We run a group of prosthetics clinics that fit hands, keep them working and do the repairs ourselves.
We need a wrist-driven prosthetic hand, left, adult size, for people who have lost the thumb and fingers but kept the palm and a working wrist.

1. Volume: 400 a year, each fitted to its wearer.
2. No battery or charging. The wrist gives about 3 N·m, and 30° of bend toward the palm must take the hand from open to closed. It opens again by itself.
3. Pattern limb: palm 52 by 39 mm, ending 48 mm beyond the wrist axis; forearm 54 mm across 50 mm behind that axis, and 62 mm at 100 mm.
4. Thumb and index finger must meet on a coin while the other three close on the palm. The hand must also hold a glass 65 mm across that weighs 0.3 kg.
5. At full wrist effort, 0.5 N·m at the index knuckle and 0.14 N·m at the middle finger's.
6. It must survive 200 N of leaning on the middle of the palm, 50 N pushing an open fingertip back, and a 1 m drop.
7. At most 450 g; 100 mm across palm and wrist; 165 mm from wrist axis to middle fingertip; 145 mm up the forearm.
8. Worn outdoors from -20 to 45 °C, in rain, and rinsed under a tap. No metal may touch the skin.
9. The wearer puts it on and takes it off with the other hand alone.
10. If the drive goes out of adjustment, the wearer corrects it with something from a pocket. Our fitter must be able to set each digit separately while the hand is worn.
11. Our workshops replace everything that wears, with hand tools.
12. The maker is a small prosthetics workshop. It can't keep production dies, and each hand passes over one fitter's bench.

---

**What one wrist has to pay for**

The wearer supplies 3 N·m over 30°. I let the index finger turn 36° at its knuckle, the thumb 23.5° and the other three 78°. The cords draw about a fifth to a third more than that needs, so per degree of wrist it is 1.6, 1.04 and 3.1. If thumb and index finger each get 0.5 N·m and the others 0.14, the wrist pays 0.5 × 1.6 + 0.5 × 1.04 + 3 × 0.14 × 3.1 = 2.6 N·m. The opening springs take another 0.4. That leaves nothing for friction. With ring and little finger trimmed to press only lightly, it pays 0.8 + 0.52 + 0.14 × 3.1 = 1.8, which leaves 0.8.

The hardest load isn't a grip. A lean of 200 N on the palm, 54 mm from the wrist axis, is 10.8 N·m, over three times what the wearer's own wrist gives.

**Three bodies and a hinge beside the limb**

The palm sits in a socket inside the hand body, and a plate is strapped to the back of the forearm. An arch joins them, with a pivot on each side of the wrist. Its legs stand 57 mm apart, 56 between their foam pads, so the 55.6 mm socket slides out between them. Over the pivot caps the hinge is 79 mm wide.

Two shoulders on the arch stop the wrist when it is bent back. At 12 mm from the axis each takes 10,800 / 24 = 450 N, about 15 MPa on 31 mm². The open hand is bent back by 23°, so the stroke ends 7° past the straight wrist.

**Five cords that leave the hand at different places**

Cords cross the back of the hinge, and bending the wrist lengthens their way. If all left at the middle of the back, 30° would draw about 12 mm of each. The thumb needs only 4.5 mm, so it would land before half the stroke and block the wrist with the fingers still open. So each cord leaves the hand at its own place round the wrist. The thumb's, far round the side, has a lever of only 8 to 14 mm. I estimate that 30° draws 6 mm for the thumb, 9.4 for the index finger and 11.4 to 12.6 for the others, against needs of 4.5, 7.1 and 10. The digits then land at 23 to 26°.

A balance beam between cords would let the digits adapt to any shape. But the cords end 4.3 mm apart, and a beam that short can't make up differences of several millimetres. I tie each cord firmly, so a digit that lands early holds back the rest. A glass stops the thumb early, so the thumb's cord needs a preloaded spring in line, which isn't in the model yet.

The cord is 0.7 mm braided polyethylene, good for 700 N straight, but only about half that at a knot. If the thumb alone is blocked as it lands, its cord carries 3,000 / 13.5 = 220 N; blocked wide open, 3,000 / 8.1 = 370 N. That is more than a knot's 350 N, so the thumb's spring must give way well before it.

**A digit that curls from one pull**

A second cord for each tip would make ten, and the tensioner's 3.6 mm cam holds five side by side. Instead, a crossed steel link between the knuckle bracket and the tip curls the outer joint as the knuckle turns. Middle, ring and little finger are pulled at the bridge of the inner segment. On thumb and index finger the cord pulls on the link, at a longer lever of about 11 mm, so 0.5 N·m takes about 45 N.

Each knuckle is a bracket of two 1.5 mm stainless plates, 2.4 mm apart, with a brass bush and a 3 mm pin. A push of 50 N on the tip, 59 mm out, also pulls on the link, which turns the segment back as well. So it acts like a push 93 mm out, and puts 50 × 93 / 10.5 = 440 N on the teeth that stop the open digit. On about 21 mm² that averages 21 MPa on the polyamide bridge, and perhaps twice that at the edge.

The return spring has four turns of 0.7 mm wire at 6.3 mm radius, 14 N·mm per radian. Wound up by 65° it gives 16 N·mm with the digit open, twice the moment of the thumb's weight, and about 36 on the palm.

**Taking up slack, together and singly**

Cord stretches and knots settle. An eccentric wheel under the forearm cover bends all five cords aside. A coin clicks it on, a 24-tooth face ratchet holds it, and pushing it in 1.5 mm frees it. The cam can't correct one digit against another, so each cord also ends on its own trim pin. An M2 screw draws the pin by 0.4 mm a turn over 4.5 mm, and a 1.5 mm key reaches it through the cover's tail.

**Made singly, without production dies**

Hand body, segments, plate, cover and socket are laser-sintered PA12, so a new limb shape costs a new file and no tool. Sintering asks for 0.2 mm a side where faces run, and for pin and pivot holes that are sized in jigs. The cord tunnels in the hand's back have a window every 10 mm, to let the powder out and the fitter in.

The arch is milled from aluminium 6061-T6, which needs no die either, and powder-coated with its bores masked. The pivot nuts lie in round sinks inside its legs, which a back-facing cutter reaches through the pivot holes.

Plates are laser-cut from 304 and links from full-hard 301, with reamed holes that set the joint distances. Bushes and pins are turned. The fingertips are silicone, cured in simple split moulds. Pads are cut from EPDM sheet, which takes glue.

Dowels, screws, inserts, flanged wrist bushes, PTFE tube, strap loops and the ceramic eyelet are bought.

**Lines without wires**

Each cord turns over an acetal roller and runs through a 2 by 1 mm PTFE sleeve in the hand's back. All five then pass the eyelet in the nose of the forearm cover, a guide post and the cam. A flare behind the bracket keeps each sleeve from creeping.

**Bench order and repairs**

The fitter presses each bracket together round its link, slides the segment over, pins it and hangs in the tip. Each digit goes into the hand body with one M2 screw from inside. The socket follows, on a peg and one heel screw. Wheel and trim go into the cover, and eight screws from the skin side close cover, plate and arch. The arch's padding goes in, and a foam plug is glued on each of the four foremost heads. Then come the cuffs, the wrist screws and the caps.

For repairs, a fingertip pulls off and a side disc snaps off to free spring and pin. The knuckle pin's hole goes right through, so a drift pushes it out. Cords are changed with the forearm cover off; the four foam plugs are picked out first, and new ones glued in afterwards.

**Check against the brief**

1. 400 a year, fitted singly: simple moulds and steel-rule cutters do, with no production die. That is about eight hands a week, and the bench hours for one have still to be worked out.
2. Closed within 30° at 3 N·m, opening by itself: 26° at most by estimate; to be tested.
3. Pattern limb: met, with a socket 52 by 39 mm inside, reaching 48 mm beyond the axis, and cuffs of 54 and 62 mm.
4. Coin, palm and glass: the opening is about 75 mm, which leaves 10 mm round the glass, and the pinch on a coin about 14 N by estimate; the meeting of the digits and the hold on 0.3 kg are to be tested, with the spring in the thumb's cord.
5. Knuckle moments: to be tested. If friction takes a fifth, all five digits together fall about 23% short; thumb, index and middle finger alone can bear a quarter, so ring and little finger must be trimmed to press lightly.
6. Lean: to be tested. I estimate 43 MPa in the arch, even with shoulders thickened to 6.8 mm. Sintered PA12 bears only 48, and a break there means a fall, so the arch is milled from aluminium 6061-T6, which yields at about 240 MPa. At about 12 cm³ that adds some 20 g. The hinge's polyamide ears take about 460 N each, and their strength must be calculated before release. Fingertip push and drop: to be tested.
7. Mass: about 410 g with everything on, 32 g of it the aluminium arch; to be weighed. Sizes: 87 of 100 mm across, 145 of 165 to the fingertip, 128 of 145 up the forearm; met.
8. Weather: the joints are open and drain, and the metals are stainless or don't rust. But bare aluminium in the arch's bores can corrode against the steel pivot nuts, so these need a sealing compound, which isn't in the model yet. The trim pins, bare aluminium on steel screws, should become brass; to be tested at both temperatures, and with salt water. No metal on the skin: the arch is powder-coated, pivot nuts lie under foam and most screws are sunk. Two heads lie flush behind 7 mm holes in the 2 mm padding, and two more only 2.6 mm deep in bare holes beside it, where skin could reach them, so a glued foam plug covers each of the four; to be tested.
9. One-handed fitting: each strap pulls through a loop and closes by hook and loop; to be tested with wearers.
10. Adjustment: met, by a coin in a 2.4 mm slot for all five, and by key over 4.5 mm for each digit.
11. Repairs with hand tools: met for tips, springs, pins and cords. Wrist bushes push out with the hand off the arch, and sleeves draw out with the digit off. A worn knuckle bush or roller means a new bracket, and a new cuff is sewn in by hand; to be tested.
12. Maker's limits: met for dies, as none is needed; bench time is open, as under 1.

Two more points stay open until the clinics answer. Nothing locks the grip, so the wearer keeps the wrist bent while holding. On a 35 mm handle thumb and index finger hardly reach, and the other three do the work. A thumb blocked wide open at full wrist effort can bend a link of soft 304, and a 65 mm glass blocks it nearly there. So the links are cut from full-hard 301, with over four times the yield strength; they are still to be tested at 370 N.

design.py (build123d, millimetres) builds the pieces and their assembly, and ends with product, the parts list, where each made piece names the folder of its shop programs. Its other words: bodies: what moves as one, the first standing still; joins: how the copies of a body hold; joints: a tree, each at 0 in the pose drawn; after: joints that move first; holds_by: the pair that keeps a setting, or hand, or load; flexible: thin and springy; stops: copies that meet at the end of a range; loops: pins that close a linkage; couples: gears, screws, belts and cables; springs: their two ends; cables: drawn only; order: each copy with the way it comes from, and how far; show: about six seconds of the product at work; stands: false if it is held, hung or bolted down; mounted: what a wall, door or bench holds; in_place: wound, tied or threaded where it sits; yearly: how many are made in a year; spec: the ratings, loads, sizes and flows of such a product; drives: what moves each axis; tools: tool points with their payload. Part 1 of 3:

FILE: design.py
"""Wrist-driven prosthetic hand, left, adult size.

The wearer's palm sits in the socket; the forearm plate is strapped on. Five cords cross the back of the
wrist hinge, so that bending the wrist closes the digits. A crossed link curls each tip; springs open them.
Thumb and index finger meet in a pinch as the other three reach the palm, so that all five close on what is held.
Each cord ends on a trim screw of its own; a cam under the key tightens them all together.
"""
import math
from functools import cache

from build123d import *


SIDES = (-1, 1)

# ---- Axes. Hand frame: origin on the wrist axis, +x to the little finger, +y to the back, +z to the fingers.
WRIST_BACK = 23  # the open hand is bent back by this angle
WRIST_X = -3  # the middle of the wrist lies toward the thumb
WRIST_TRAVEL = 30  # the closed hand ends it; with the cords let out the hinge goes past 45
TRAVELS = {"index": 36, "middle": 78, "ring": 78, "little": 78, "thumb": 23.5}  # thumb and index finger then meet, and the ring finger lies on the palm
PINCH = ("index", "thumb")  # their cords pull on the link, at a longer lever; the others are tied round the bridge
KNUCKLE_RANGE, MIDDLE_RANGE, THUMB_RANGE, THUMB_TIP_RANGE = 90, 98, 60, 68  # of each digit by itself; on the hand the palm comes first
KNUCKLES = {  # centre, fan, roll
    "index": ((-30, -11.5, 81), -7, 2),
    "middle": ((-9.5, -7.5, 84), -0.5, 2),
    "ring": ((12.5, -7.5, 76.5), 3.5, -1),
    "little": ((33.5, -11, 69.5), 5.5, -6),
}
THUMB_BASE = (-31, -52.5, 38.5)
THUMB_TURN = (65, -13.5, 160)

# ---- Digit skeleton. Digit frame: origin on the knuckle pin, x along it, +y to the back, +z to the tip.
SEGMENT = 33  # knuckle pin to middle pin
PLATE_T, TAPPED_T = 1.5, 2
PLATE_GAP = 2.4
STACK = PLATE_GAP + 2 * PLATE_T
LINK_T = 2
LINK_W = 4
LINK_EYE_R = 2.8
LINK_CRANK = (5, 1.5, 0.9)  # length of the cranked ends, offset at the knuckle, offset at the tip
LINK_TIE, TIE_D, TIE_MOUTH = (20, 0), 1.2, 1.8  # the cord's hole in the link, countersunk on both sides
GROUND_ARM, GROUND_ANGLE = 6.8, 37  # link pin behind the knuckle
TIP_ARM, TIP_ANGLE = 6.3, 60  # link screw in front of the middle pin
KNUCKLE_R = 8.5
THROAT_ANGLE = 238  # the plate is cut back from here on, for the bridge of the closed digit
STOP_Y = -4.6  # the bridge of the open segment rests on a tooth of each knuckle plate, 10.5 from the pin
STOP_TOOTH, PLATE_BACK = (16.2, 1.5), (8.8, 5.3)  # height and rounding of the tooth's point; the corner behind the link pin
PLATE_WINDOW = ((-0.8, 6.2), (-0.8, 8.2), 4)  # ends and width of a slot that lightens it
SEAT_Z = -9.5  # floor of the hand body under each digit
TANG = (-6, 6, -19)  # palm edge, back edge, foot
ROLLER_AT = (-1, -7.5)
NUT_AT = (-1.5, -15.4)
KNUCKLE_PIN, CORE_PIN = (3, 14), (2, 10)  # ISO 2338; shut in by the side discs and by the tip cover
MIDDLE_PIN, MIDDLE_HEAD, MIDDLE_PIN_X = (2, 10), (2.6, 3.5), -6  # shank, knurled head, place of its point
KNURL_BITE = 0.1
RUNNING = 0.05  # play of a pin in its bush
PRESS = 0.03  # a journal is larger than its reamed hole
NYLON_PRESS = 0.05  # a hole in polyamide is smaller than its dowel
LEAD_IN = 0.3
EYE_D = 3  # bore of link and roller
KNUCKLE_BUSH = (5, 6, 6.6, KNUCKLE_PIN[0] + RUNNING)  # seat, collar, length, bore
MIDDLE_BUSH = (4, 5, 6.6, MIDDLE_PIN[0] + RUNNING)
NUT_L, NUT_TAB, NUT_T = 6.4, 4.2, 2  # a tab at each side floats in a window of the knuckle plate, so that the nut can't turn
TAB_PLAY = 0.25
SHOULDER_PIN = (2, EYE_D - RUNNING, STACK)
M2, M2_PITCH, M2_CLEAR = 2, 0.4, 2.2
M4, M4_PITCH = 4, 0.7
LINK_SLEEVE = (EYE_D - RUNNING, M2 + RUNNING, PLATE_GAP)  # outside, bore, length
ROLLER_D, ROLLER_W, ROLLER_GROOVE = 6, 2.2, (1.2, 0.6)
TIP_HUB_R, TIP_LOBE_R = 3.7, 3.1

# ---- Return spring: 16 N mm open, twice the moment of the thumb's weight; 36 on the palm
SPRING_WIRE, SPRING_R, SPRING_TURNS, SPRING_PITCH = 0.7, 6.3, 4, 0.72
SPRING_PRELOAD = 65
SPRING_BEND = 1
SPRING_FOOT_X, SPRING_COIL_X = 1.4, 4.9
SPRING_LEG = 2
SPRING_HOLE_D = 1
POCKET_X, POCKET_R, ARBOR_R = 4.5, 7, 5.2

# ---- Inner segments
CHANNEL_W = 7
ROOT_R, HORN_R = 9, 4
SEGMENT_SIDE = [(0, -9, 9), (5, -9.2, 9.3), (10, -8.8, 9.3), (16, -7.7, 8.6), (22, -5, 7.4), (28, -4.4, 5.8), (33, -4, 4.2)]  # z, palm, back
SEGMENT_WIDTHS = {  # at each row of the side
    "finger": (17.2, 17.2, 16.8, 16.4, 16.6, 17.4, 18),
    "little": (16.4, 16.4, 15.6, 15, 15.2, 16, 16.6),
    "thumb": (22, 22, 21.6, 21.2, 21.4, 22.4, 23.4),
}
BACK_WALL = [(12, 10.9), (12, 28.4), (3.6, 28.4), (4.6, 24), (6.5, 14.4)]  # y, z: it ends at a window over each joint
BACK_WINDOW_R = 1.2
BRIDGE = [(-7.4, 5), (STOP_Y, 7.8), (STOP_Y, 15.5), (-7, 17.5)]  # inner face of the bridge
CORD_GROOVE = (1.6, 0.9)  # its width, and the rounding of the corners that the cord lies on
BRIDGE_CORE = [(-7.9, 4.5), *BRIDGE[1:3], (-6.4, 17)]  # what the groove leaves of the bridge; the cord passes under the pad
BRIDGE_TIE = (-6.7, 5.7)  # where the cord leaves its loop round that core
LINK_SCREW_ROOM = [(5, 4.7), (3.2, -4.3)]  # width and x of the arcs in which the link screw's head and its point swing
DIGIT_PADS = {"finger": (9.6, 10.6, 11), "little": (8.2, 8.2, 12.2), "thumb": (13.5, 10.6, 11)}  # width, length, z
DIGIT_PAD_T, DIGIT_PAD_Y, DIGIT_PAD_SLOPE = 1, -9.45, 7
THUMB_RECESS_W = 15.5  # it shows on both sides of the thumb's pad
DISC_D, DISC_T, DISC_SPIGOT_X = 15.6, 1, 8.3
DISC_X = {"finger": DISC_SPIGOT_X, "little": DISC_SPIGOT_X, "thumb": 10.4}
DISC_HOOK_R, DISC_HOOK_W, DISC_HOOK_ANGLE, DISC_CATCH_X = 4.1, 2, 35, 4.7  # two hooks hold each disc
DISC_PIP, PRY_NOTCH = 1, (3, 0.8)  # a pip centres the disc in the pin's hole; a blade lifts it at a notch under its root end

# ---- Tips. Tip frame: origin on the middle pin.
TIP_RIM, TIP_RIM_RISE, TIP_SHOULDER_Y = 5.5, 5, 2  # the rim rises toward the palm, to clear the segment of a closed digit
TIP_SPINES = {  # y, z, lean, half width, half depth, fullness
    "finger": [(-2.9, TIP_RIM, 0, 7.9, 7.4, 2.3), (-3.8, 9.5, 15, 7.9, 7.2, 2.3), (-6.2, 13.7, 31, 7.8, 6.9, 2.3),
               (-10.2, 17.8, 46, 7.8, 6.7, 2.3), (-16, 21.5, 55, 8, 6.6, 2.3)],
    "little": [(-2.9, TIP_RIM, 0, 7.3, 7.4, 2.3), (-3.8, 9.7, 14, 7.3, 7.1, 2.3), (-6.2, 14.2, 29, 7.2, 6.8, 2.3),
               (-10, 18.6, 42, 7.2, 6.5, 2.3), (-15, 22.8, 50, 7.5, 6.3, 2.3)],
    "thumb": [(-3.1, TIP_RIM, 0, 9.8, 7.4, 2.6), (-4.6, 9.4, 18, 9.6, 7, 2.6), (-7.5, 13.4, 35, 9.4, 6.6, 2.7),
              (-11.8, 17.4, 48, 9.5, 6.5, 2.8), (-17, 21, 55, 9.7, 6.6, 2.8)],
}
TIP_DOME, TIP_ROUND = 7.5, 0.7
CORE_AT, CORE_LEAN = (-2.7, TIP_RIM), 32
CORE_R, CORE_END_R, CORE_LENGTH, CORE_FOOT = 4.8, 3.2, 15, 4
CORE_BEAD = (10.2, 4.1, 3.3, 0.4, 0.8)  # place of its square back, its radius, radius of the neck, its land, its ramp
COVER_STRETCH = 0.15  # a side: the cover's hollow is smaller than the peg
CORE_FLAT = (11.8, 8, 8.2)  # width, depth, length of the oblong root that keeps the cover from turning
CORE_TANG = (4.4, 7)  # width, length
CORE_PIN_AT = 4.4
CORE_WEB = [(-1, 3), (2.6, 3), (TIP_SHOULDER_Y, TIP_RIM), (-1, TIP_RIM + 1)]

# ---- Hand body
HAND_ROWS = [  # z, thumb side, little side, palm, back, fullness of palm and back, depth of the knuckle flutes
    (-8, -40, 33, -28.6, 23.5, 2.3, 2.8, 0),
    (4, -39.8, 35.5, -29.9, 24, 2.3, 2.8, 0),
    (16, -38.8, 40, -30.2, 24, 2.45, 2.8, 0),
    (28, -37.6, 43.6, -29, 23, 2.7, 2.8, 0),
    (40, -37, 44.2, -26.7, 21, 3.05, 2.9, 0),
    (52, -37.4, 43.2, -24.4, 17.6, 3.8, 3.1, 1.2),
    (64, -38.1, 42.2, -22.4, 12.8, 4.8, 3.4, 2.6),
    (76, -39.2, 42, -20.2, 7.8, 5.1, 3.7, 2.2),
    (88, -40, 42, -18.2, 4.6, 5.1, 3.8, 1.6),
]
CAVITY_ROWS = [
    (-8, -31.5, 25.5, -27.4, 19.7, 2.3, 2.6),
    (4, -31.5, 25.5, -27.4, 19.7, 2.3, 2.6),
    (16, -33, 32.5, -27.4, 18.8, 2.4, 2.6),
    (28, -33.2, 39.8, -26.3, 17.7, 2.6, 2.6),
    (40, -33.3, 41.5, -24, 15.4, 3, 2.7),
    (52, -34.6, 40.1, -21.5, 12, 3.6, 2.9),
    (64, -35.3, 39.5, -19.1, 6.5, 4.4, 3.2),
]
CEILING = [(-45, 54), (-20, 57.5), (-4, 57.5), (6, 53.5), (18, 52.5), (26, 46.5), (50, 43.5)]  # x, z
BLOCK_POCKETS = [(-19, -6, 6.5, 24, 69.5), (1, -14.5, 9, 8, 65), (22, -5, 7.5, 27, 58)]  # x, y, width, depth, top: between the brackets
BOSS_POCKET = (16, -25)  # diameter, and top in the thumb's frame
CREST = [(-43, 72), (-36, 78.5), (-28, 81.5), (-20, 81), (-10, 84.5), (1.5, 80.5), (12, 78.5), (22.5, 71.5), (31, 70), (39, 66), (46, 60)]  # x, z
SEAT_SIDES = {"index": (-16, 9.5), "middle": (-7, 7), "ring": (-9.6, 6.5), "little": (-9.6, 16)}
BOSS_ROWS = [  # in the thumb's frame: z, inner side, outer side, top, underside
    (-53, -16, 3, -13, 9), (-46, -17, 8, -14, 13), (-39, -17, 11.5, -14, 16), (-32, -16, 13, -13.4, 18), (-25, -14.5, 13.3, -12.6, 18.3),
    (-18, -13.2, 13, -11.8, 17.4), (-11, -12.4, 12.3, -11.2, 15.4), (-4, -11.4, 11.2, -10.4, 12.6)]
BOSS_BLEND = 6.5
MOUTH_ROUND, RIM_ROUND = 1, 0.5
BACK_EDGE_Z = 16
MOUTH_SIDE = [(16, BACK_EDGE_Z), (15.3, 8)]  # y, z: the edge comes down behind the wrist stops
MOUTH_TRIM = (45, 9.5)  # clear width between the stops, and y at which the ears end under them: no edge runs out thin
HEEL_LINE = [(-48, 5), (-32, 7), (-16, 9), (0, 4), (16, 2), (32, 3), (48, 5)]  # x, z: the heel rises toward the thumb
HEEL_SCREW_AT = (3, 9)  # x, z
HEEL_SEAT_Y, SOCKET_FLAT_Y = -29.6, -26.6
LARGE_PAD_D, SMALL_PAD_D, BOSS_PAD_D = 14, 12.5, 6.5
ROUND_PAD_PLACES = {  # x, z
    LARGE_PAD_D: [(-9, 64), (10.5, 57), (29.5, 48)],
    SMALL_PAD_D: [(-27.5, 58.5), (-8.5, 45.5), (9.5, 36), (27, 32), (8.5, 18.5), (24, 18)],
    BOSS_PAD_D: [(-25, 43)],
}
PAD_T, PAD_PROUD, BOSS_PAD_PROUD = 1.5, 0.3, 1

# ---- Socket, fitted to the wearer
SOCKET_OUTSIDE = [  # height, half width, palm, back, fullness of the palm, share of the rim's line that the height counts from
    (1, 27.8, -26.9, 19.3, 2.3, 1), (2.4, 27.8, -26.9, 19, 2.3, 1), (5, 27.8, -26.9, 18.5, 2.3, 1), (11, 27.8, -26.7, 18.2, 2.3, 0.7),
    (20, 27.7, -25.3, 17.9, 2.3, 0.3), (31, 27, -23.6, 16.6, 2.3, 0)]
SOCKET_INSIDE = [  # the palm wall is thicker over the insert
    (4.5, 26.2, -22.2, 16.6, 2.8, 1), (10.5, 26.1, -22, 16.4, 2.9, 0.7), (19, 25.9, -21.9, 16.1, 2.7, 0.3), (29.2, 25.2, -21.5, 14.8, 2.4, 0)]
SOCKET_FLARE = [(0.15, 2.2), (0.4, 0.6), (0.68, 0), (0.92, 0.3)]  # the mouth flares into a rolled rim: share of the way out through the wall, height
SOCKET_RIM = [(0, 3), (52, 3), (76, 8), (104, 8), (128, 3), (205, 3), (236, 4.5), (280, -3.3), (295, 3), (360, 3)]  # angle, z: it covers both wrist stops
SOCKET_DOME = 19
SOCKET_BOSS = (9, 1.1)  # diameter, height: it stands outside, and slides into a keyway of the hand body
SOCKET_PEG, SOCKET_PEG_AT = (10, 11.5), (-2, -3, 60.5)  # diameter, length; its end: it plugs into the hand body's ceiling

# ---- Wrist and forearm. Forearm frame: origin on the wrist axis, +y to the back, -z to the elbow.
ARCH_HALF, ARCH_TOP, ARCH_CORNER = 33, 26, 20  # 57 between the legs: the socket slides out between them
ARCH_LEG_T, ARCH_CROWN_T = 4.5, 6  # the cords twist each half of the crown with 1.5 N m
ARCH_INNER_CORNER = 18.5  # it thickens the shoulders, which a lean on the palm twists
ARCH_BAND, ARCH_KNEE_R = (-5, -21), 12
ARCH_TONGUE, TONGUE_BLEND = (13.5, 22, -27.5), 8  # half widths at its end and its root, its end: it carries the second row of screws
ARCH_BEVEL_Z = -18.5  # from here back the crown thins to the level of the cuff's inside
ARCH_PILOT, ARCH_PILOT_Z = (5, 2), -18  # it locates the arch in the plate
ARCH_END_R, ARCH_EDGE = 8.3, 0.6
WRIST_STOP = (9, 15, 9)  # from y, to y, z in the hand's frame
EAR_R = 8.5
FLANGED_BUSH_BORE, FLANGED_BUSH_OD, FLANGED_BUSH_L = 5, 6, 3.5  # a stock plastic bush
FLANGED_BUSH_FLANGE, FLANGED_BUSH_T, FLANGED_BUSH_CH = 10, 0.5, 0.3
EAR_X = ARCH_HALF + 0.25 + FLANGED_BUSH_T  # the flanges take the thrust
EAR_T = 3.5
WRIST_SCREW = (4.95, 4, 4.5, 9, 1)  # shoulder, its length, thread length, head, its height
PIVOT_NUT, PIVOT_HOLE_D = (9, 2.3), 8.9  # the knurled barrel is 0.4 shorter than its reamed hole, so that flange and washer clamp the leg
PIVOT_FLANGE = (12, 0.8)  # across its flats, thickness: it lies in a round sink, which a back-facing cutter reaches through the leg's hole
PIVOT_PAD = (15, 0.5)  # foam over each nut
CAP_T, CAP_SPIGOT, CAP_FIELD = 2.4, (11.8, 0.8), (13.6, 0.2)  # diameter and depth of the spigot and of the sunk face
CAP_ROOM = 0.6  # over the spigot: the roof clears the screw's head with the wrist's end play taken up
HOOK_R, HOOK_T, HOOK_W, HOOK_BARB = 7.1, 0.8, 2.6, 0.5  # two hooks hold each cap
HOOK_LEDGE, HOOK_RAMP, HOOK_NOSE = 0.8, 0.15, 0.75  # depth of the ledge in the ear; the ramp lets the cap be prised off
HOOK_ROOM = 0.2  # the barbs of caps and discs pass their ledges by this, and so always spring in
ARM_ROWS = [(-128, 19, 29), (-126.5, 22, 32), (-122, 25, 35), (-113, 27, 37.5), (-98, 27.5, 39.3), (-76, 26, 40),
            (-52, 22.7, 39.7), (-30, 18.4, 38.7), (-16, 14.6, 37.6), (-9, 11.6, 36.6), (-5.2, 8.2, 35.6), (-4, 5.6, 34.9)]  # z, half width, top
ARM_WALL = 2
ARM_WIDEST_Y, ARM_WIDEST_SLOPE = 25, 7
DECK_Y = 28.5
SEAM_LINE = [(DECK_Y, -3), (26.8, -28), (12.5, -130)]  # y, z: between plate and cover; it falls faster behind the arch
SKIRT_LINE, SKIRT_ROUND = [(21, -27), (13.6, -87)], 1.2  # y, z: the lower edge of the plate's skirt; the corners beside the straps
SCREW_ROWS = [(6, ARCH_TOP - ARCH_CROWN_T, -12, 12), (9.5, 22.6, -22.5, 10), (17, 23.4, -76, 10), (15, 24.2, -117.5, 8)]  # x, y, z, length
COVER_SCREWS = [(side * x, y, z) for x, y, z, _ in SCREW_ROWS for side in SIDES]
COVER_SCREW_LENGTHS = [length for *_, length in SCREW_ROWS for side in SIDES]
POST_D = 8
NOSE_Y, EYELET = 31.7, (4, 2.4, 3)  # a ceramic thread guide in the nose: outside, bore, length
CUFFS = {"upper": (30, -51.5), "lower": (34, -100)}  # outer radius, middle
CUFF_W, CUFF_T, CUFF_CORNER = 47, 3, 6
CUFF_GAP_AT, CUFF_WRAP = -35, 358
BINDING_W, BINDING_T, BINDING_WRAP = 8, 0.5, 334
STRAP_W, STRAP_T, STRAP_SLOT = 25, 1.5, 3
STRAP_CROWN = 4  # the strap's arc over the plate is this much tighter than the cuff
STRAP_SEWN = 25
STRAP_PILE = 0.4  # hooks and loops between two layers
STRAPS = {"upper": (-152, 29), "lower": (-138, 120)}  # place of the loop, hook-and-loop lap, in degrees
STRAP_TAIL = [3, (30, -24), 21]
LOOP_WIRE, LOOP_SPAN = 3, 9
ARCH_PAD_T, ARCH_PAD_W, ARCH_PAD_WRAP, ARCH_PAD_HOLE_D = 2, 12.5, 70, 7
SCREW_PLUG = (6.7, ARCH_PAD_T)  # foam on the four screw heads that skin could reach

# ---- Tensioner. Wheel frame: origin on the deck, +z out of the cover.
WHEEL_Z = -76
WHEEL_PUSH = 1.5  # pushed in so far, its teeth are free by 0.5 and the cords can be let out
WHEEL_LEVELS = (WHEEL_PUSH, 2.4, 6, 6.9, 8.1)  # lower flange, cam, upper flange, teeth, top: five cords lie side by side
WHEEL_D, WHEEL_HEX = 17, 8
CAM_D, CAM_THROW, CAM_ANGLE = 14, 1.4, 30  # an eccentric bends the cords aside: half a turn takes up a quarter of each one's stroke
GUIDE_D, GUIDE_AT, GUIDE_FOOT = 8, (15.5, -4.5), 2  # a post in the cover leads the cords to the cam
WHEEL_TEETH, RATCHET_R = 24, (9, 11)  # a face ratchet: it clicks on clockwise and holds, 0.5 of cord a tooth at most
TOOTH_FOOT, TOOTH_TIP, TOOTH_PLAY = 1.5, 0.4, 0.2
WHEEL_CUP = (20.6, 2.3)  # diameter, height: the flange runs in it, and the key in the cover
WHEEL_SPRING, WHEEL_SPRING_SEAT = (0.7, 9, 5.4, 8.5), 0.8  # wire, outside, fitted and free length; depth in the deck
KEY_T, KEY_SLOT, KEY_DISH = 3.4, (2.4, 2), (8.6, 2.2)  # the slot takes a coin; the screw lies under its floor, and the key under the cover's face
KEY_ANGLE = 30
RECESS_D, RECESS_Z, RECESS_NOTCH, RECESS_ROUND = 24, 9, (3.5, 2), 0.8
PRINT_PLAY = 0.2  # a side, where a sintered face runs
SLIP = 0.3  # in all, where it locates
KEY_Z, KEY_FOOT_Z = WHEEL_LEVELS[3] + PRINT_PLAY, 5.5

# ---- Cord trim in the tail of the forearm piece: five screws pass through a bar, and each draws a pin with its cord
TRIM_AT, TRIM_PITCH = (0, 32.5, -115), 4.3  # where the middle screw leaves the bar
TRIM_ORDER = ("thumb", "index", "middle", "ring", "little")  # the cam takes up least of the cord with the shortest stroke
TRIM_PIN = (4, 10.5)  # side and length of its square body, which can't turn between its neighbours
TRIM_EYE = (2, 4.5, 1.6, 2.4)  # thickness and length of the tab; hole and its mouths, for a Palomar knot
TRIM_THREAD, TRIM_DRILL = 8.2, 9.4  # depths
TRIM_WALL, TRIM_TRAVEL = 3, 4.5  # the wall that the bar leans on; a turn of the screw draws 0.4 of cord
TRIM_BAR = (23, 7.5, 2, 1)  # width, height, rounding, depth in the deck
TRIM_BLOCK = (28, 21)  # width, and length before the bar
TRIM_KEY_D = 2.4  # holes in the cover's tail let a hexagon key reach the screws while the hand is worn

# ---- Cords
CORD_D = 0.7
SLEEVE_D, SLEEVE_BORE, TUNNEL_D = 2, 1, 2.6
WINDOW_D, WINDOW_PITCH = 4, 10  # windows from each tunnel into the cavity let the powder out and the fitter feed the sleeve
SLEEVE_FLARE = (3.4, 0.8)  # diameter, length: it lies shut in behind the bracket, so that the sleeve can't creep
SLEEVE_MOUTH, SLEEVE_ANGLE = (8, -16), 55  # in the digit's frame
SLEEVE_END_Z = BACK_EDGE_Z - 0.8  # the sleeves stand a little out, so that no cord rubs on the rim
SLEEVE_AIM = 24  # at this angle of the wrist each sleeve points at the eyelet
# The further round a cord leaves the hand, the less of it the wrist draws: this times the digits
CORD_WAYS = {  # tunnels in the wall of the hand body: angle round the hand, z, depth under the skin
    "index": [(159, 59, 3.9), (146, 44, 2.9), (138, 28, 2.9), (128, SLEEVE_END_Z, 2.5)],
    "middle": [(120, 63, 3.8), (121, 46, 2.8), (123, 27, 2.6), (117, SLEEVE_END_Z, 2.2)],
    "ring": [(66, 54, 3.6), (88, 42, 3.3), (109, 27, 2.7), (110, SLEEVE_END_Z, 2.8)],
    "little": [(27, 48, 3.5), (45, 37, 2.7), (68, 25, 2.6), (82, SLEEVE_END_Z, 2.3)],
    "thumb": [(203, 14, 2.6), (188, 14.5, 2.5), (167, 15.5, 2.7), (143, 12.3, 2.9)],
}
HAND_AXIS_Y = -4

# ---- Fasteners. Screws: thread, length, head, its height, its rounding, hexagon socket
LINK_SCREW = (M2, 6, 4, 1.6, 0.8)  # ISO 7045
BRACKET_SCREW = (M2, 10, 3.8, 2, 0.2, 1.5)  # ISO 4762
TRIM_SCREW = (M2, 12, *BRACKET_SCREW[2:])  # ISO 4762; a nylon patch keeps it as it is set
HEEL_SCREW = (4, 6, 7.6, 2.2, 1.9, 2.5)  # ISO 7380
KEY_SCREW_LENGTH = 6  # ISO 10642 M3
WASHER, PIVOT_WASHER = (5, M2_CLEAR, 0.3), (12, 4.3, 1)  # ISO 7089 and ISO 7093: outside, bore, thickness
INSERT_M3, INSERT_M4 = (4, 3, 4), (5, 4, 4)  # heat-set: outside, thread, length

BASE = (Align.CENTER, Align.CENTER, Align.MIN)
TOP = (Align.CENTER, Align.CENTER, Align.MAX)


def polar(radius, angle, centre=(0, 0)):
    return (centre[0] + radius * math.cos(math.radians(angle)), centre[1] + radius * math.sin(math.radians(angle)))


def point(place, at):
    return (place * Pos(at)).position


def way(place, along):
    return point(place, along) - place.position


DIGITS = {name: Pos(at) * Rot(0, fan, roll) for name, (at, fan, roll) in KNUCKLES.items()}
DIGITS["thumb"] = Pos(THUMB_BASE) * Rot(*THUMB_TURN)
KINDS = {"index": "finger", "middle": "finger", "ring": "finger", "little": "little", "thumb": "thumb"}
GROUND_PIN = polar(GROUND_ARM, 90 - GROUND_ANGLE)
TIP_PIN = polar(TIP_ARM, 90 + TIP_ANGLE)
LINK_RUN = Vector(TIP_PIN) + Vector(0, SEGMENT) - Vector(GROUND_PIN)
CORE_HOLE = polar(CORE_PIN_AT, 90 + CORE_LEAN, CORE_AT)
CORE_PLACE = Pos(0, *CORE_AT) * Rot(CORE_LEAN, 0, 0)
SPRING_FOOT = (-SPRING_R, SPRING_BEND)
SPRING_END_X = SPRING_COIL_X + SPRING_TURNS * SPRING_PITCH
SPRING_TIP = (SPRING_END_X, SPRING_BEND + SPRING_LEG - SPRING_R, -SPRING_BEND)
SPRING_HOLE = ((-SPRING_R, SPRING_BEND + (SPRING_HOLE_D - SPRING_WIRE) / 2), SPRING_HOLE_D)
RIM = Plane((0, TIP_SHOULDER_Y, TIP_RIM), x_dir=(1, 0, 0), z_dir=(0, *polar(1, 90 - TIP_RIM_RISE)))
KNUCKLE_HOLES = [((0, 0), KNUCKLE_BUSH[0]), (GROUND_PIN, SHOULDER_PIN[0]), (ROLLER_AT, SHOULDER_PIN[0])]
TIP_HOLES = [((0, 0), MIDDLE_BUSH[0]), (CORE_HOLE, CORE_PIN[0] + RUNNING)]
LINK_HOLES = [((0, 0), EYE_D), ((LINK_RUN.length, 0), EYE_D)]
SCREW_SEAT_Z = NUT_AT[1] - 7
ARCH_PILOT_PLACE = Pos(0, ARCH_TOP, ARCH_PILOT_Z) * Rot(-90, 0, 0)
NOSE = (0, NOSE_Y, ARM_ROWS[-1][0])
DECK = Plane((0, DECK_Y, WHEEL_Z), x_dir=(0, 0, 1), z_dir=(0, 1, 0))
CAM_AT = polar(CAM_THROW, CAM_ANGLE)
TRIM_XS = [(k - 2) * TRIM_PITCH for k in range(len(TRIM_ORDER))]
TRIM_EYE_X = TRIM_PIN[1] + TRIM_EYE[1] - TRIM_EYE[0] - TRIM_EYE[2] / 2


def across(x, at=(0, 0)):
    """A place on an axis parallel to x, with its own z pointing to +x."""
    return Plane.YZ.offset(x).location * Pos(at)


def outward(side, x):
    """A place on the x axis, with its own z pointing away from the middle."""
    return Pos(side * x, 0, 0) * Rot(0, side * 90, 0)


EARS = [Pos(WRIST_X, 0, 0) * outward(side, EAR_X) for side in SIDES]


# ---- Sculpted skins

def oval(x0, x1, y0, y1, below=2.3, above=2.5, flute=0, count=32, rise=lambda angle: 0):
    """A full oval between these sides: 2 is an ellipse, 6 nearly square. Three flutes part the four knuckles."""
    dents = {k + step: share for k in (11, 16, 21) for step, share in ((-1, 0.25), (0, 1), (1, 0.25))}
    points = []
    for k in range(count):
        u, v = polar(1, 360 * k / count)
        power = above if v > 0 else below
        reach = (abs(u) ** power + abs(v) ** power) ** (-1 / power) / 2
        points.append(Vector((x0 + x1) / 2 + (x1 - x0) * u * reach, (y0 + y1) / 2 + (y1 - y0) * v * reach - flute * dents.get(k, 0),
                             rise(360 * k / count)))
    return Wire([Edge.make_spline(points, periodic=True, parameters=list(range(count + 1)))])


def evenly(rows, count=20):
    """Rows at even steps, on smooth curves that pass through the given ones and never overshoot them."""
    steps = [math.hypot(b[0] - a[0], max(abs(v - u) for u, v in zip(a[1:5], b[1:5]))) for a, b in zip(rows, rows[1:])]
    rates = [[(v - u) / step for u, v in zip(a, b)] for a, b, step in zip(rows, rows[1:], steps)]
    slopes = [rates[0], *([2 * p * q / (p + q) if p * q > 0 else 0 for p, q in zip(a, b)] for a, b in zip(rates, rates[1:])), rates[-1]]
    for i in range(count):
        run, k = i * sum(steps) / (count - 1), 0
        while k < len(steps) - 1 and run > steps[k]:
            run, k = run - steps[k], k + 1
        t = run / steps[k]
        yield [(1 - t) ** 2 * ((1 + 2 * t) * a + run * p) + t * t * ((3 - 2 * t) * b + (run - steps[k]) * q)
               for a, b, p, q in zip(rows[k], rows[k + 1], slopes[k], slopes[k + 1])]


def lofted(rows, count=32):
    return Solid.make_loft([Pos(0, 0, z) * oval(*sides, count=count) for z, *sides in rows])


@cache
def hand_skin():
    """The palm and back, with the ball of the thumb blended in."""
    palm, boss = lofted(HAND_ROWS, 64), DIGITS["thumb"] * lofted(BOSS_ROWS)
    with BuildPart() as skin:
        add(palm)
        add(boss)
        fillet(new_edges(palm, boss, combined=skin.part), BOSS_BLEND)
    return skin.part


def segment_skin(kind):
    """A waisted bar that ends in a barrel round each pin."""
    halves = [width / 2 for width in SEGMENT_WIDTHS[kind]]

    def barrel(centre, radius, half):
        ends = [polar(radius, angle) for angle in (10, 25, 45, 68)]
        return [(centre + z, -(w := half - 2 * (1 - y / radius) ** 2), w, -abs(y), abs(y), 6, 4) for z, y in ends]

    shaft = [(z, -half, half, palm, back, 6, 4) for (z, palm, back), half in zip(SEGMENT_SIDE, halves)]
    return lofted(evenly(barrel(0, -ROOT_R, halves[0]) + shaft + barrel(SEGMENT, HORN_R, halves[-1])[::-1], 26))


def tip_skin(kind):
    """A fingertip with its fixed bend."""
    y, z, lean, half, depth, full = TIP_SPINES[kind][-1]
    dome = [(*polar(TIP_DOME * rise, 90 + lean, (y, z)), lean, half * size, depth * size, full)
            for size, rise in (polar(1, angle) for angle in (22, 44, 65, 85))]
    y, z, *section = TIP_SPINES[kind][0]
    run_out = [(y, z - drop, *section) for drop in (9, 4.5)]
    whole = Solid.make_loft([Pos(0, y, z) * Rot(lean, 0, 0) * oval(-half, half, -depth, depth, full, full, count=16)
                             for y, z, lean, half, depth, full in run_out + TIP_SPINES[kind] + dome])
    with BuildPart() as skin:
        add(whole)
        split(bisect_by=RIM)
        fillet(skin.faces().sort_by(Axis.Z)[0].edges(), TIP_ROUND)
    return skin.part


def socket_rim(angle):
    """The height of the socket's rim: it runs smoothly from one given place to the next."""
    (start, low), (end, high) = next(pair for pair in zip(SOCKET_RIM, SOCKET_RIM[1:]) if angle < pair[1][0])
    return low + (high - low) * math.sin(math.pi / 2 * (angle - start) / (end - start)) ** 2


def socket_skin():
    """The inside, the rolled rim and the outside, sewn into one skin."""
    def ring(z, half, palm, back, full, share):
        return oval(WRIST_X - half, WRIST_X + half, palm, back, full, count=64, rise=lambda angle: z + share * socket_rim(angle))

    def domed(rows):
        z, half, palm, back, *rest = rows[-1]
        y, depth = (palm + back) / 2, (back - palm) / 2
        dome = [(z + SOCKET_DOME * rise, half * size, y - depth * size, y + depth * size, *rest)
                for size, rise in (polar(1, angle) for angle in (28, 50, 68, 84))]
        return [ring(*row) for row in evenly(rows + dome, 24)]

    inside, outside = domed(SOCKET_INSIDE), domed(SOCKET_OUTSIDE)
    flare = [(z, *(a + out * (b - a) for a, b in zip(SOCKET_INSIDE[0][1:], SOCKET_OUTSIDE[0][1:]))) for out, z in SOCKET_FLARE]
    rim = [ring(*row) for row in evenly([SOCKET_INSIDE[0], *flare, SOCKET_OUTSIDE[0]], 12)]
    walls = [Shell.make_loft(rings).face() for rings in (inside, rim, outside)]
    return Solid(Shell([*walls, Face(inside[-1]), Face(outside[-1])]))


@cache
def arm_skin(wall=0):
    """The forearm piece; with a wall, the room inside it. It is widest below the seam."""
    first, last = ARM_ROWS[0][0], ARM_ROWS[-1][0]
    rows = []
    for z, half, top in ARM_ROWS:
        widest = ARM_WIDEST_Y + z * math.tan(math.radians(ARM_WIDEST_SLOPE))
        inset = wall * (1 - 2 * (z - first) / (last - first))
        rows.append((z + inset, wall - half, half - wall, 2 * widest - top + wall, top - wall, 3, 3))
    return lofted(evenly(rows, 30))


def arm_room(play=0):
    """What the arch and the cuffs take up under the forearm piece."""
    with BuildPart() as room:
        front = CUFFS["upper"][1] + CUFF_W / 2
        with BuildSketch(Plane.XY.offset(front)):
            with Locations((0, ARCH_TOP + play)):
                RectangleRounded(2 * ARCH_HALF, 2 * ARCH_HALF, ARCH_CORNER, align=(Align.CENTER, Align.MAX))
        extrude(amount=-front)
        for radius, middle in CUFFS.values():
            with Locations((0, ARCH_TOP - radius, middle + CUFF_W / 2 + PRINT_PLAY)):
                Cylinder(radius + play, 2 * CUFF_W, align=TOP)
            with Locations(*[(0, ARCH_TOP - radius, middle + side * (CUFF_W - BINDING_W) / 2) for side in SIDES]):
                Cylinder(radius + BINDING_T + play, BINDING_W + 2 * PRINT_PLAY)
    return room.part


def under_skin(start, heading, depth):
    """A plane parallel to the hand's skin, so deep under the spot where a line first meets it."""
    at, normal = min(hand_skin().find_intersection_points(Axis(start, heading)), key=lambda hit: (hit[0] - Vector(start)).length)
    return Plane(at - normal * depth, x_dir=Vector(0, 0, 1).cross(normal), z_dir=normal)


@cache
def pad_seats(diameter):
    proud = BOSS_PAD_PROUD if diameter == BOSS_PAD_D else PAD_PROUD
    return [under_skin((x, HEEL_SEAT_Y, z), (0, 1, 0), PAD_T - proud).location for x, z in ROUND_PAD_PLACES[diameter]]


def digit_pad_seat(kind):
    return Pos(0, DIGIT_PAD_Y, 0) * Rot(90 - DIGIT_PAD_SLOPE, 0, 0) * Pos(0, DIGIT_PADS[kind][2])


@cache
def cord_way(name):
    digit = DIGITS[name]
    points = [point(digit, (0, *SLEEVE_MOUTH))]
    points += [under_skin((*polar(80, angle, (0, HAND_AXIS_Y)), z), (*polar(-1, angle), 0), depth).origin for angle, z, depth in CORD_WAYS[name]]
    leaving = (point(Pos(WRIST_X, 0, 0) * Rot(WRIST_BACK - SLEEVE_AIM, 0, 0), NOSE) - points[-1]).normalized()
    return Edge.make_spline(points, [way(digit, (0, *polar(1, SLEEVE_ANGLE - 90))), leaving], scale=False)


def tunnel(name):
    """The way of a cord's sleeve, from the bracket's pocket to the rim at the back of the wrist."""
    path = cord_way(name)
    whole = Wire([Edge.make_line(path @ 0 - (path % 0) * 2.5, path @ 0), path, Edge.make_line(path @ 1, path @ 1 + (path % 1) * 3)])
    return Solid.sweep(Face(Wire.make_circle(TUNNEL_D / 2, Plane(whole @ 0, z_dir=whole % 0))), whole)


def tunnel_windows(name):
    """Places along a tunnel, each with its z toward the middle of the cavity."""
    path = cord_way(name)
    count = round(path.length / WINDOW_PITCH)
    return [Plane(at, z_dir=Vector(WRIST_X, HAND_AXIS_Y, min(at.Z, CAVITY_ROWS[3][0])) - at) for at in (path @ (k / count) for k in range(1, count))]


def band(start, heading, steps, thickness):
    """The section of a strip. A number is a straight, (radius, angle) a turn to the left; both on its middle line."""
    with BuildSketch() as section:
        with BuildLine():
            at, along = Vector(start), Vector(polar(1, heading))
            for step in steps:
                edge = JernArc(at, along, *step) if isinstance(step, tuple) else Line(at, at + along * step)
                at, along = edge @ 1, edge % 1
        trace(line_width=thickness)
    return section.sketch


# ---- Hand body

def seat_section():
    """The room in which a digit's root turns: a floor toward the palm, a hood behind."""
    hood = -SEAT_Z
    with BuildSketch() as section:
        with BuildLine():
            Polyline((hood, 0), (hood, 25), (-25, 25), (-25, SEAT_Z), (0, SEAT_Z))
            RadiusArc((0, SEAT_Z), (hood, 0), -hood)
        make_face()
    return section.face()


def mouth_section(heel):
    """What is cut away at the wrist: high at the back, down to the axis at the ears, then up to the heel."""
    with BuildSketch() as section:
        with BuildLine():
            FilletPolyline((40, BACK_EDGE_Z), *MOUTH_SIDE, (EAR_R, -1), (0, -1), radius=5)
            Bezier((0, -1), (-EAR_R, -1), (-EAR_R, heel), (-20, heel))
            Polyline((-20, heel), (-50, heel), (-50, -20), (40, -20), (40, BACK_EDGE_Z))
        make_face()
    return section.face()


def make_hand_body():
    seat, skin = seat_section(), hand_skin()
    mouth = [across(x) * mouth_section(heel) for x, heel in HEEL_LINE]
    steps = [(*point(DIGITS[name], (x, 0, 0)), *KNUCKLES[name][1:]) for name, sides in SEAT_SIDES.items() for x in sides]
    trough = [Pos(x, y, z) * Rot(0, fan, roll) * across(0) * seat for x, y, z, fan, roll in evenly(steps, 48)]
    with BuildPart() as cavity:
        add(lofted(CAVITY_ROWS))
        with BuildSketch(Plane.XZ.offset(-SOCKET_FLAT_Y)):
            Polygon((CEILING[0][0], -20), (CEILING[-1][0], -20), *CEILING[::-1], align=None)
        extrude(amount=-60, mode=Mode.INTERSECT)
        for x, y, width, depth, top in BLOCK_POCKETS:
            with BuildSketch(Pos(x, y, top)):
                RectangleRounded(width, depth, 2.5)
            extrude(amount=-15)
        with Locations(DIGITS["thumb"] * Pos(0, NUT_AT[0], BOSS_POCKET[1])):
            Cylinder(BOSS_POCKET[0] / 2, 20, align=TOP)

    with BuildPart() as body:
        add(skin)
        loft(mouth, mode=Mode.SUBTRACT)
        extrude(DIGITS["thumb"] * across(0) * seat, amount=18, both=True, mode=Mode.SUBTRACT)

        # Knuckles: a stepped trough for the finger roots, and a crest that arches over each
        loft(trough, mode=Mode.SUBTRACT)
        with BuildSketch(Plane.XZ):
            with BuildLine():
                Spline(*CREST)
                Polyline(CREST[-1], (CREST[-1][0], 100), (CREST[0][0], 100), CREST[0])
            make_face()
        extrude(amount=30, both=True, mode=Mode.SUBTRACT)
        rims = new_edges(skin, combined=body.part).filter_by(lambda edge: skin.shell().distance_to(edge @ 0.5) < 0.01)
        knuckle_rim = rims.filter_by(lambda edge: (edge @ 0.5).Z > CEILING[0][1])
        fillet(rims - knuckle_rim, MOUTH_ROUND)
        fillet(knuckle_rim, RIM_ROUND)

        # The room of the socket, and the two ears of the wrist hinge
        add(cavity.part, mode=Mode.SUBTRACT)
        with Locations((WRIST_X, -WRIST_STOP[2], WRIST_STOP[2])):
            Box(2 * EAR_X, 35, 20, align=(Align.CENTER, Align.MIN, Align.MAX), mode=Mode.SUBTRACT)  # its ceiling stops the arch
        with Locations((WRIST_X, WRIST_STOP[1], BACK_EDGE_Z - 0.5)):
            Box(MOUTH_TRIM[0], 10, 10, align=TOP, mode=Mode.SUBTRACT)
        with BuildSketch(Plane.YZ):
            with Locations((MOUTH_TRIM[1], WRIST_STOP[2])):
                RectangleRounded(20, 20, 4, align=(Align.MIN, Align.MAX))
        extrude(amount=50, both=True, mode=Mode.SUBTRACT)
        with Locations(*EARS):
            Cylinder(EAR_R, EAR_T, align=BASE)
            with Locations((0, 0, EAR_T)):
                Cylinder(EAR_R + PRINT_PLAY, 10, align=BASE, mode=Mode.SUBTRACT)
                Cylinder(CAP_SPIGOT[0] / 2, CAP_SPIGOT[1], align=BASE)
            with Locations((0, 0, FLANGED_BUSH_L - FLANGED_BUSH_T)):
                Cylinder(WRIST_SCREW[3] / 2 + SLIP, 10, align=BASE, mode=Mode.SUBTRACT)
            with GridLocations(0, 2 * HOOK_R - HOOK_T - HOOK_BARB, 1, 2):
                Box(HOOK_W + 2 * PRINT_PLAY, HOOK_T + HOOK_BARB + PRINT_PLAY, EAR_T, align=BASE, mode=Mode.SUBTRACT)
            with GridLocations(0, 2 * HOOK_R, 1, 2):
                Box(HOOK_W + 2 * PRINT_PLAY, 2 * (HOOK_BARB + PRINT_PLAY), HOOK_LEDGE, align=BASE, mode=Mode.SUBTRACT)
            with Locations((0, 0, EAR_T)):
                Box(HOOK_W + 2 * PRINT_PLAY, 2 * HOOK_R, CAP_SPIGOT[1], align=BASE, mode=Mode.SUBTRACT)
            Cylinder((FLANGED_BUSH_OD - NYLON_PRESS) / 2, 10, align=BASE, mode=Mode.SUBTRACT)
            Cone(FLANGED_BUSH_OD / 2 + LEAD_IN, FLANGED_BUSH_OD / 2 - LEAD_IN, 2 * LEAD_IN, align=BASE, mode=Mode.SUBTRACT)

        # A pocket, a screw and a cord tunnel for each knuckle bracket
        with Locations(*DIGITS.values()):
            with Locations((0, (TANG[0] + TANG[1]) / 2, TANG[2])):
                Box(STACK + PRINT_PLAY, TANG[1] - TANG[0] + PRINT_PLAY, -TANG[2], align=BASE, mode=Mode.SUBTRACT)
            with Locations((0, NUT_AT[0], SCREW_SEAT_Z)):
                Cylinder(M2 / 2 + PRINT_PLAY, NUT_AT[1] - SCREW_SEAT_Z, align=BASE, mode=Mode.SUBTRACT)
                Cylinder(WASHER[0] / 2 + PRINT_PLAY, 55, align=TOP, mode=Mode.SUBTRACT)  # the driver's way, out through the mouth
            with Locations(Pos(0, *SLEEVE_MOUTH) * Rot(SLEEVE_ANGLE, 0, 0) * Pos(0, 0, PRINT_PLAY)):
                Cylinder(SLEEVE_FLARE[0] / 2 + PRINT_PLAY, 5, align=BASE, mode=Mode.SUBTRACT)
        with Locations(DIGITS["little"] * Pos(0, NUT_AT[0], SCREW_SEAT_Z - 20)):  # the driver's way opens sideways into the cavity
            Box(WASHER[0], WASHER[0], 35, align=(Align.MAX, Align.CENTER, Align.MAX), mode=Mode.SUBTRACT)
        add([tunnel(name) for name in DIGITS], mode=Mode.SUBTRACT)
        for name in DIGITS:
            with Locations(*tunnel_windows(name)):
                Cylinder(WINDOW_D / 2, 22, align=BASE, mode=Mode.SUBTRACT)

        # Pad recesses; the seats of the socket's screw, boss and peg
        for diameter in ROUND_PAD_PLACES:
            with Locations(*pad_seats(diameter)):
                Cylinder(diameter / 2 + 0.1, PAD_T + 1, align=BASE, mode=Mode.SUBTRACT)
        with Locations(Plane.XZ.offset(-HEEL_SEAT_Y).location * Pos(HEEL_SCREW_AT)):
            Cylinder(HEEL_SCREW[2] / 2 + LEAD_IN, 3, align=BASE, mode=Mode.SUBTRACT)
            Cylinder(HEEL_SCREW[0] / 2 + 0.25, 8, mode=Mode.SUBTRACT)
        with BuildSketch(Plane.XZ.offset(SOCKET_BOSS[1] - SOCKET_FLAT_Y)):
            SlotArc(Edge.make_line(HEEL_SCREW_AT, (HEEL_SCREW_AT[0], 0)), SOCKET_BOSS[0] + SLIP)
        extrude(amount=-3, mode=Mode.SUBTRACT)
        with Locations(Pos(SOCKET_PEG_AT) * Pos(0, 0, SLIP)):
            Cylinder(SOCKET_PEG[0] / 2 + PRINT_PLAY, SOCKET_PEG[1], align=TOP, mode=Mode.SUBTRACT)
    return body.part


def make_socket():
    screw_x, screw_z = HEEL_SCREW_AT
    with BuildPart() as socket:
        add(socket_skin())
        flat = Plane.XZ.offset(-SOCKET_FLAT_Y)
        split(bisect_by=flat, keep=Keep.BOTTOM)
        with Locations(flat.location * Pos(screw_x, screw_z, SOCKET_BOSS[1])):
            Cylinder(SOCKET_BOSS[0] / 2, 3, align=TOP)
            Cylinder(INSERT_M4[0] / 2, INSERT_M4[2] + 0.6, align=TOP, mode=Mode.SUBTRACT)  # blind: no metal meets the skin
        with Locations(SOCKET_PEG_AT):
            Cylinder(SOCKET_PEG[0] / 2, SOCKET_PEG[1], align=TOP)
        chamfer(socket.faces().sort_by(Axis.Z)[-1].edges(), 1)
    return socket.part


def make_round_pad(diameter, thickness=PAD_T):
    with BuildPart() as pad:
        Cylinder(diameter / 2, thickness, align=BASE)
    return pad.part


def make_cord_sleeve(name):
    path = cord_way(name)
    with BuildPart() as sleeve:
        with BuildSketch(Plane(path @ 0, z_dir=path % 0)):
            Circle(SLEEVE_D / 2)
            Circle(SLEEVE_BORE / 2, mode=Mode.SUBTRACT)
        sweep(path=path)
        with Locations(Plane(path @ 0, z_dir=path % 0)):
            Cone(SLEEVE_FLARE[0] / 2, SLEEVE_D / 2, SLEEVE_FLARE[1], align=TOP)
            Cone((SLEEVE_FLARE[0] - SLEEVE_D + SLEEVE_BORE) / 2, SLEEVE_BORE / 2, SLEEVE_FLARE[1], align=TOP, mode=Mode.SUBTRACT)
    return sleeve.part

# ---- Digits

def make_segment(kind):
    disc_x = DISC_X[kind]
    pad_w, pad_l, _ = DIGIT_PADS[kind]
    with BuildPart() as channel:  # it leaves two cheeks, the back wall and the bridge
        with BuildSketch(Plane.YZ):
            with Locations((0, SEGMENT / 2)):
                Rectangle(30, 2 * SEGMENT)
            Polygon(*BACK_WALL, align=None, mode=Mode.SUBTRACT)
            Polygon((-12, BRIDGE[0][1]), *BRIDGE, (-12, BRIDGE[-1][1]), align=None, mode=Mode.SUBTRACT)
        extrude(amount=CHANNEL_W / 2, both=True)
        wall_ends = [(Vector(0, *a) + Vector(0, *b)) / 2 for a, b in ((BACK_WALL[-1], BACK_WALL[0]), BACK_WALL[1:3])]
        fillet([channel.edges().sort_by_distance(end + (side * CHANNEL_W / 2, 0, 0))[0] for end in wall_ends for side in SIDES], BACK_WINDOW_R)

    with BuildPart() as segment:
        add(segment_skin(kind))
        add(channel.part, mode=Mode.SUBTRACT)
        swing = Pos(0, SEGMENT) * Edge.make_circle(TIP_ARM, start_angle=90 + TIP_ANGLE, end_angle=90 + TIP_ANGLE + MIDDLE_RANGE)
        for width, reach in LINK_SCREW_ROOM:
            with BuildSketch(Plane.YZ):
                SlotArc(swing, width)
            extrude(amount=reach, mode=Mode.SUBTRACT)

        # Cord groove and pad recess
        with BuildSketch(Plane.YZ) as groove:
            with Locations((STOP_Y + 1, BRIDGE[0][1] - 1)):
                Rectangle(8, 15, align=(Align.MAX, Align.MIN))
            Polygon(*BRIDGE_CORE, align=None, mode=Mode.SUBTRACT)
            fillet(groove.face().inner_wires().vertices(), CORD_GROOVE[1])
        extrude(amount=CORD_GROOVE[0] / 2, both=True, mode=Mode.SUBTRACT)
        with Locations(digit_pad_seat(kind)):
            Box(THUMB_RECESS_W if kind == "thumb" else pad_w + PRINT_PLAY, pad_l + PRINT_PLAY, 3, align=BASE, mode=Mode.SUBTRACT)

        # Seats of the side discs, with a slot and a ledge for each hook
        with Locations(outward(-1, disc_x), outward(1, disc_x)):
            Cylinder((DISC_D + SLIP) / 2, 3, align=BASE, mode=Mode.SUBTRACT)
            Cylinder(DISC_D / 2, 3, align=TOP)
            if disc_x > DISC_SPIGOT_X:
                Cylinder(POCKET_R, disc_x - DISC_SPIGOT_X + 0.1, align=TOP, mode=Mode.SUBTRACT)
        with Locations(outward(-1, CHANNEL_W / 2), outward(1, CHANNEL_W / 2)):
            with PolarLocations(DISC_HOOK_R - PRINT_PLAY / 2, 2, DISC_HOOK_ANGLE):
                Box(HOOK_T + HOOK_BARB + 2 * PRINT_PLAY, DISC_HOOK_W + 2 * PRINT_PLAY, 10, align=(Align.MIN, Align.CENTER, Align.MIN), mode=Mode.SUBTRACT)
                Box(2 * HOOK_BARB + PRINT_PLAY, DISC_HOOK_W + 2 * PRINT_PLAY, DISC_CATCH_X - CHANNEL_W / 2, align=BASE, mode=Mode.SUBTRACT)
        with Locations(*[(side * disc_x, 0, -DISC_D / 2) for side in SIDES]):
            Box(2 * PRY_NOTCH[1], PRY_NOTCH[0], PRY_NOTCH[0] + 1, mode=Mode.SUBTRACT)

        # Spring pocket round an arbor, a notch for the moving leg, an arc for the fixed one
        with BuildSketch(Plane.YZ.offset(POCKET_X)):
            Circle(POCKET_R)
            Circle(ARBOR_R, mode=Mode.SUBTRACT)
            with Locations((SPRING_TIP[1] + SPRING_WIRE, SPRING_TIP[2] + SPRING_WIRE / 2)):
                Rectangle(3.5, SPRING_HOLE_D, align=Align.MAX)
        extrude(amount=10, mode=Mode.SUBTRACT)
        with BuildSketch(Plane.YZ):
            SlotArc(Edge.make_circle(SPRING_R, start_angle=168 - KNUCKLE_RANGE, end_angle=175), 2 * SPRING_WIRE - 0.1)
        extrude(amount=POCKET_X, mode=Mode.SUBTRACT)

        with Locations(across(0)):
            Cylinder((KNUCKLE_PIN[0] - NYLON_PRESS) / 2, 30, mode=Mode.SUBTRACT)
        with Locations(Pos(0, 0, SEGMENT) * Rot(45, 90, 0)):
            Cylinder(MIDDLE_PIN[0] / 2, 15, align=TOP, mode=Mode.SUBTRACT)
            Cylinder((MIDDLE_HEAD[0] - KNURL_BITE) / 2, 15, align=BASE, mode=Mode.SUBTRACT)
    return segment.part


def make_side_disc(kind):
    """It snaps on, so that spring and pin can be changed."""
    spigot, catch = DISC_X[kind] - DISC_SPIGOT_X, DISC_CATCH_X - HOOK_ROOM - DISC_X[kind]
    end = catch - HOOK_RAMP - HOOK_NOSE
    hooks = Plane.XZ.rotated((0, 0, DISC_HOOK_ANGLE))
    with BuildPart() as disc:
        Cylinder(DISC_D / 2, DISC_T, align=BASE)
        fillet(disc.edges().sort_by(Axis.Z)[-1], 0.7)
        if spigot:
            Cylinder(POCKET_R - SLIP / 2, spigot, align=TOP)
            with Locations((0, 0, -spigot)):  # the hooks stand in wells, and so are long enough to bend
                with PolarLocations(DISC_HOOK_R + HOOK_T / 2, 2, DISC_HOOK_ANGLE):
                    Box(HOOK_T + 2 * HOOK_BARB, DISC_HOOK_W + 2 * HOOK_BARB, spigot / 2, align=BASE, mode=Mode.SUBTRACT)
        Cylinder((KNUCKLE_PIN[0] - SLIP) / 2, spigot + DISC_PIP, align=TOP)
        chamfer(disc.edges().sort_by(Axis.Z)[0], LEAD_IN)
        with BuildSketch(hooks):
            Polygon((DISC_HOOK_R + HOOK_T, 0), (DISC_HOOK_R, 0), (DISC_HOOK_R, catch), (DISC_HOOK_R - HOOK_BARB, catch - HOOK_RAMP),
                    (DISC_HOOK_R, end), (DISC_HOOK_R + HOOK_T, end), align=None)
            mirror(about=Plane.YZ)
        extrude(amount=DISC_HOOK_W / 2, both=True)
    return disc.part


def make_digit_pad(kind):
    with BuildPart() as pad:
        with BuildSketch():
            RectangleRounded(*DIGIT_PADS[kind][:2], 0.6)
        extrude(amount=DIGIT_PAD_T)
    return pad.part


def make_knuckle_plate():
    palm, back, foot = TANG
    brow, throat = (STOP_Y, math.sqrt(KNUCKLE_R ** 2 - STOP_Y ** 2)), polar(KNUCKLE_R, THROAT_ANGLE)
    apex, spine = (STOP_Y, STOP_TOOTH[0]), PLATE_BACK[0]
    with BuildPart() as plate:
        with BuildSketch() as outline:
            with BuildLine():
                ThreePointArc(brow, (-KNUCKLE_R, 0), throat)
                FilletPolyline(throat, (throat[0], SEAT_Z), (palm, SEAT_Z), (palm, foot), radius=0.7)
                Line((palm, foot), (back, foot))
                FilletPolyline((back, foot), (back, -6), (spine, -2), PLATE_BACK, radius=3)
                Polyline(PLATE_BACK, apex, brow)
            make_face()
            for corner, radius in ((PLATE_BACK, 7), (apex, STOP_TOOTH[1]), (brow, PLATE_T / 2)):
                fillet(outline.vertices().sort_by_distance((*corner, 0))[0], radius)
            chamfer(outline.vertices().group_by(Axis.Y)[0], 0.8)
            with Locations(NUT_AT):
                Rectangle(NUT_TAB + TAB_PLAY, NUT_T + TAB_PLAY, mode=Mode.SUBTRACT)
            SlotArc(Edge.make_line(*PLATE_WINDOW[:2]), PLATE_WINDOW[2], mode=Mode.SUBTRACT)
        extrude(amount=PLATE_T)
        for at, diameter in (*KNUCKLE_HOLES, SPRING_HOLE):
            with Locations(at):
                Hole(diameter / 2)
    return plate.part


def make_tip_plate(screw_hole=M2_CLEAR, thickness=PLATE_T):
    with BuildPart() as plate:
        with BuildSketch():
            Circle(TIP_HUB_R)
            SlotArc(Edge.make_line((0, 0), TIP_PIN), 2 * TIP_LOBE_R)
            Polygon((TIP_PIN[0], 0), (TIP_HUB_R - 0.3, 0), (TIP_SHOULDER_Y, TIP_RIM), (TIP_PIN[0], TIP_RIM), align=None)
            with Locations((0, TIP_RIM)):
                Rectangle(30, 10, align=(Align.CENTER, Align.MIN), mode=Mode.SUBTRACT)
            with Locations(Pos(CORE_AT) * Rot(0, 0, CORE_LEAN) * Pos(0, -3)):
                RectangleRounded(CORE_TANG[0], CORE_TANG[1] + 3, 1.2, align=(Align.CENTER, Align.MIN))
        extrude(amount=thickness)
        for at, diameter in TIP_HOLES + [(TIP_PIN, screw_hole)]:
            with Locations(at):
                Hole(diameter / 2)
    return plate.part


def make_link():
    length, (crank, back, palm) = LINK_RUN.length, LINK_CRANK
    with BuildPart() as link:
        with BuildSketch():
            with BuildLine():
                FilletPolyline((0, 0.4), (crank, back), (length - crank, -palm), (length, 0), radius=8)
            trace(line_width=LINK_W)
            with Locations((0, 0), (length, 0)):
                Circle(LINK_EYE_R)
        extrude(amount=LINK_T)
        for at, diameter in LINK_HOLES:
            with Locations(at):
                Hole(diameter / 2)
        with Locations(LINK_TIE):
            Hole(TIE_D / 2)
        chamfer(link.edges(Select.LAST).filter_by(GeomType.CIRCLE), (TIE_MOUTH - TIE_D) / 2)
    return link.part


def make_spacer(seat, collar, length, bore=0):
    """A collar that spaces two plates, with a journal pressed into each: the bushes and shoulder pins."""
    with BuildPart() as spacer:
        Cylinder((seat + PRESS) / 2, length)
        chamfer(spacer.edges().filter_by(GeomType.CIRCLE), LEAD_IN)
        Cylinder(collar / 2, PLATE_GAP)
        if bore:
            Hole(bore / 2)
    return spacer.part


def make_bracket_nut():
    """A cross that lies between the knuckle plates."""
    with BuildPart() as nut:
        with BuildSketch():
            Rectangle(PLATE_GAP - TAB_PLAY, NUT_L)
            RectangleRounded(STACK - TAB_PLAY, NUT_TAB, LEAD_IN)
        extrude(amount=NUT_T)
        Hole(M2 / 2)
    return nut.part


def make_link_sleeve():
    outside, bore, length = LINK_SLEEVE
    with BuildPart() as sleeve:
        Cylinder(outside / 2, length)
        Hole(bore / 2)
    return sleeve.part


def make_middle_pin():
    """The head has a straight knurl, which bites into the cheek."""
    with BuildPart() as pin:
        Cylinder(MIDDLE_PIN[0] / 2, MIDDLE_PIN[1], align=BASE)
        chamfer(pin.edges().sort_by(Axis.Z)[-1], LEAD_IN)
        Cylinder(MIDDLE_HEAD[0] / 2, MIDDLE_HEAD[1], align=TOP)
    return pin.part


def make_cord_roller():
    width, depth = ROLLER_GROOVE
    with BuildPart() as roller:
        Cylinder(ROLLER_D / 2, ROLLER_W)
        Cylinder(ROLLER_D / 2, width, mode=Mode.SUBTRACT)
        Cylinder(ROLLER_D / 2 - depth, width)
        Hole(EYE_D / 2)
    return roller.part


def core_peg(under=0):
    """The tapered peg over which a tip cover is stretched, and catches behind a bead; it runs on below the rim."""
    bead_at, bead, neck, land, ramp = CORE_BEAD
    width, depth, root = CORE_FLAT
    end = CORE_END_R - under
    side = [(CORE_R, -CORE_FOOT), (CORE_R - 0.2, CORE_TANG[1] - 1), (bead, root), (neck, root), (neck, bead_at), (bead, bead_at),
            (bead, bead_at + land), (neck, bead_at + land + ramp), (CORE_END_R, CORE_LENGTH)]
    with BuildPart() as peg:
        with BuildSketch(Plane.XZ):
            with BuildLine():
                Polyline((0, CORE_LENGTH + end), (0, -CORE_FOOT), *((radius - under, z) for radius, z in side))
                RadiusArc((end, CORE_LENGTH), (0, CORE_LENGTH + end), -end)
            make_face()
        revolve(axis=Axis.Z)
        with BuildSketch(Plane.XY.offset(-CORE_FOOT)):
            SlotOverall(width - 2 * under, depth - 2 * under)
        extrude(amount=CORE_FOOT + root, taper=2)
    return CORE_PLACE * peg.part


def make_tip_core():
    peg = core_peg()
    with BuildPart() as core:
        add(peg)
        split(bisect_by=RIM)
        with BuildSketch(Plane.YZ):
            Polygon(*CORE_WEB, align=None)
        extrude(amount=(PLATE_GAP - SLIP) / 2, both=True)
        for side, thickness in zip(SIDES, (TAPPED_T, PLATE_T)):
            with Locations(CORE_PLACE * Pos(side * (PLATE_GAP + thickness) / 2, 0, 0)):
                Box(thickness + SLIP, CORE_TANG[0] + SLIP, 2 * (CORE_TANG[1] + PRINT_PLAY), mode=Mode.SUBTRACT)
        with Locations(across(0, TIP_PIN)):
            Cylinder(LINK_EYE_R + 0.4, PLATE_GAP + PLATE_T, mode=Mode.SUBTRACT)  # room for the link's eye
        with Locations(across(0, CORE_HOLE)):
            Hole((CORE_PIN[0] - NYLON_PRESS) / 2)
    return core.part


def make_tip_cover(kind):
    peg = core_peg(COVER_STRETCH)
    with BuildPart() as cover:
        add(tip_skin(kind))
        add(peg, mode=Mode.SUBTRACT)
    return cover.part
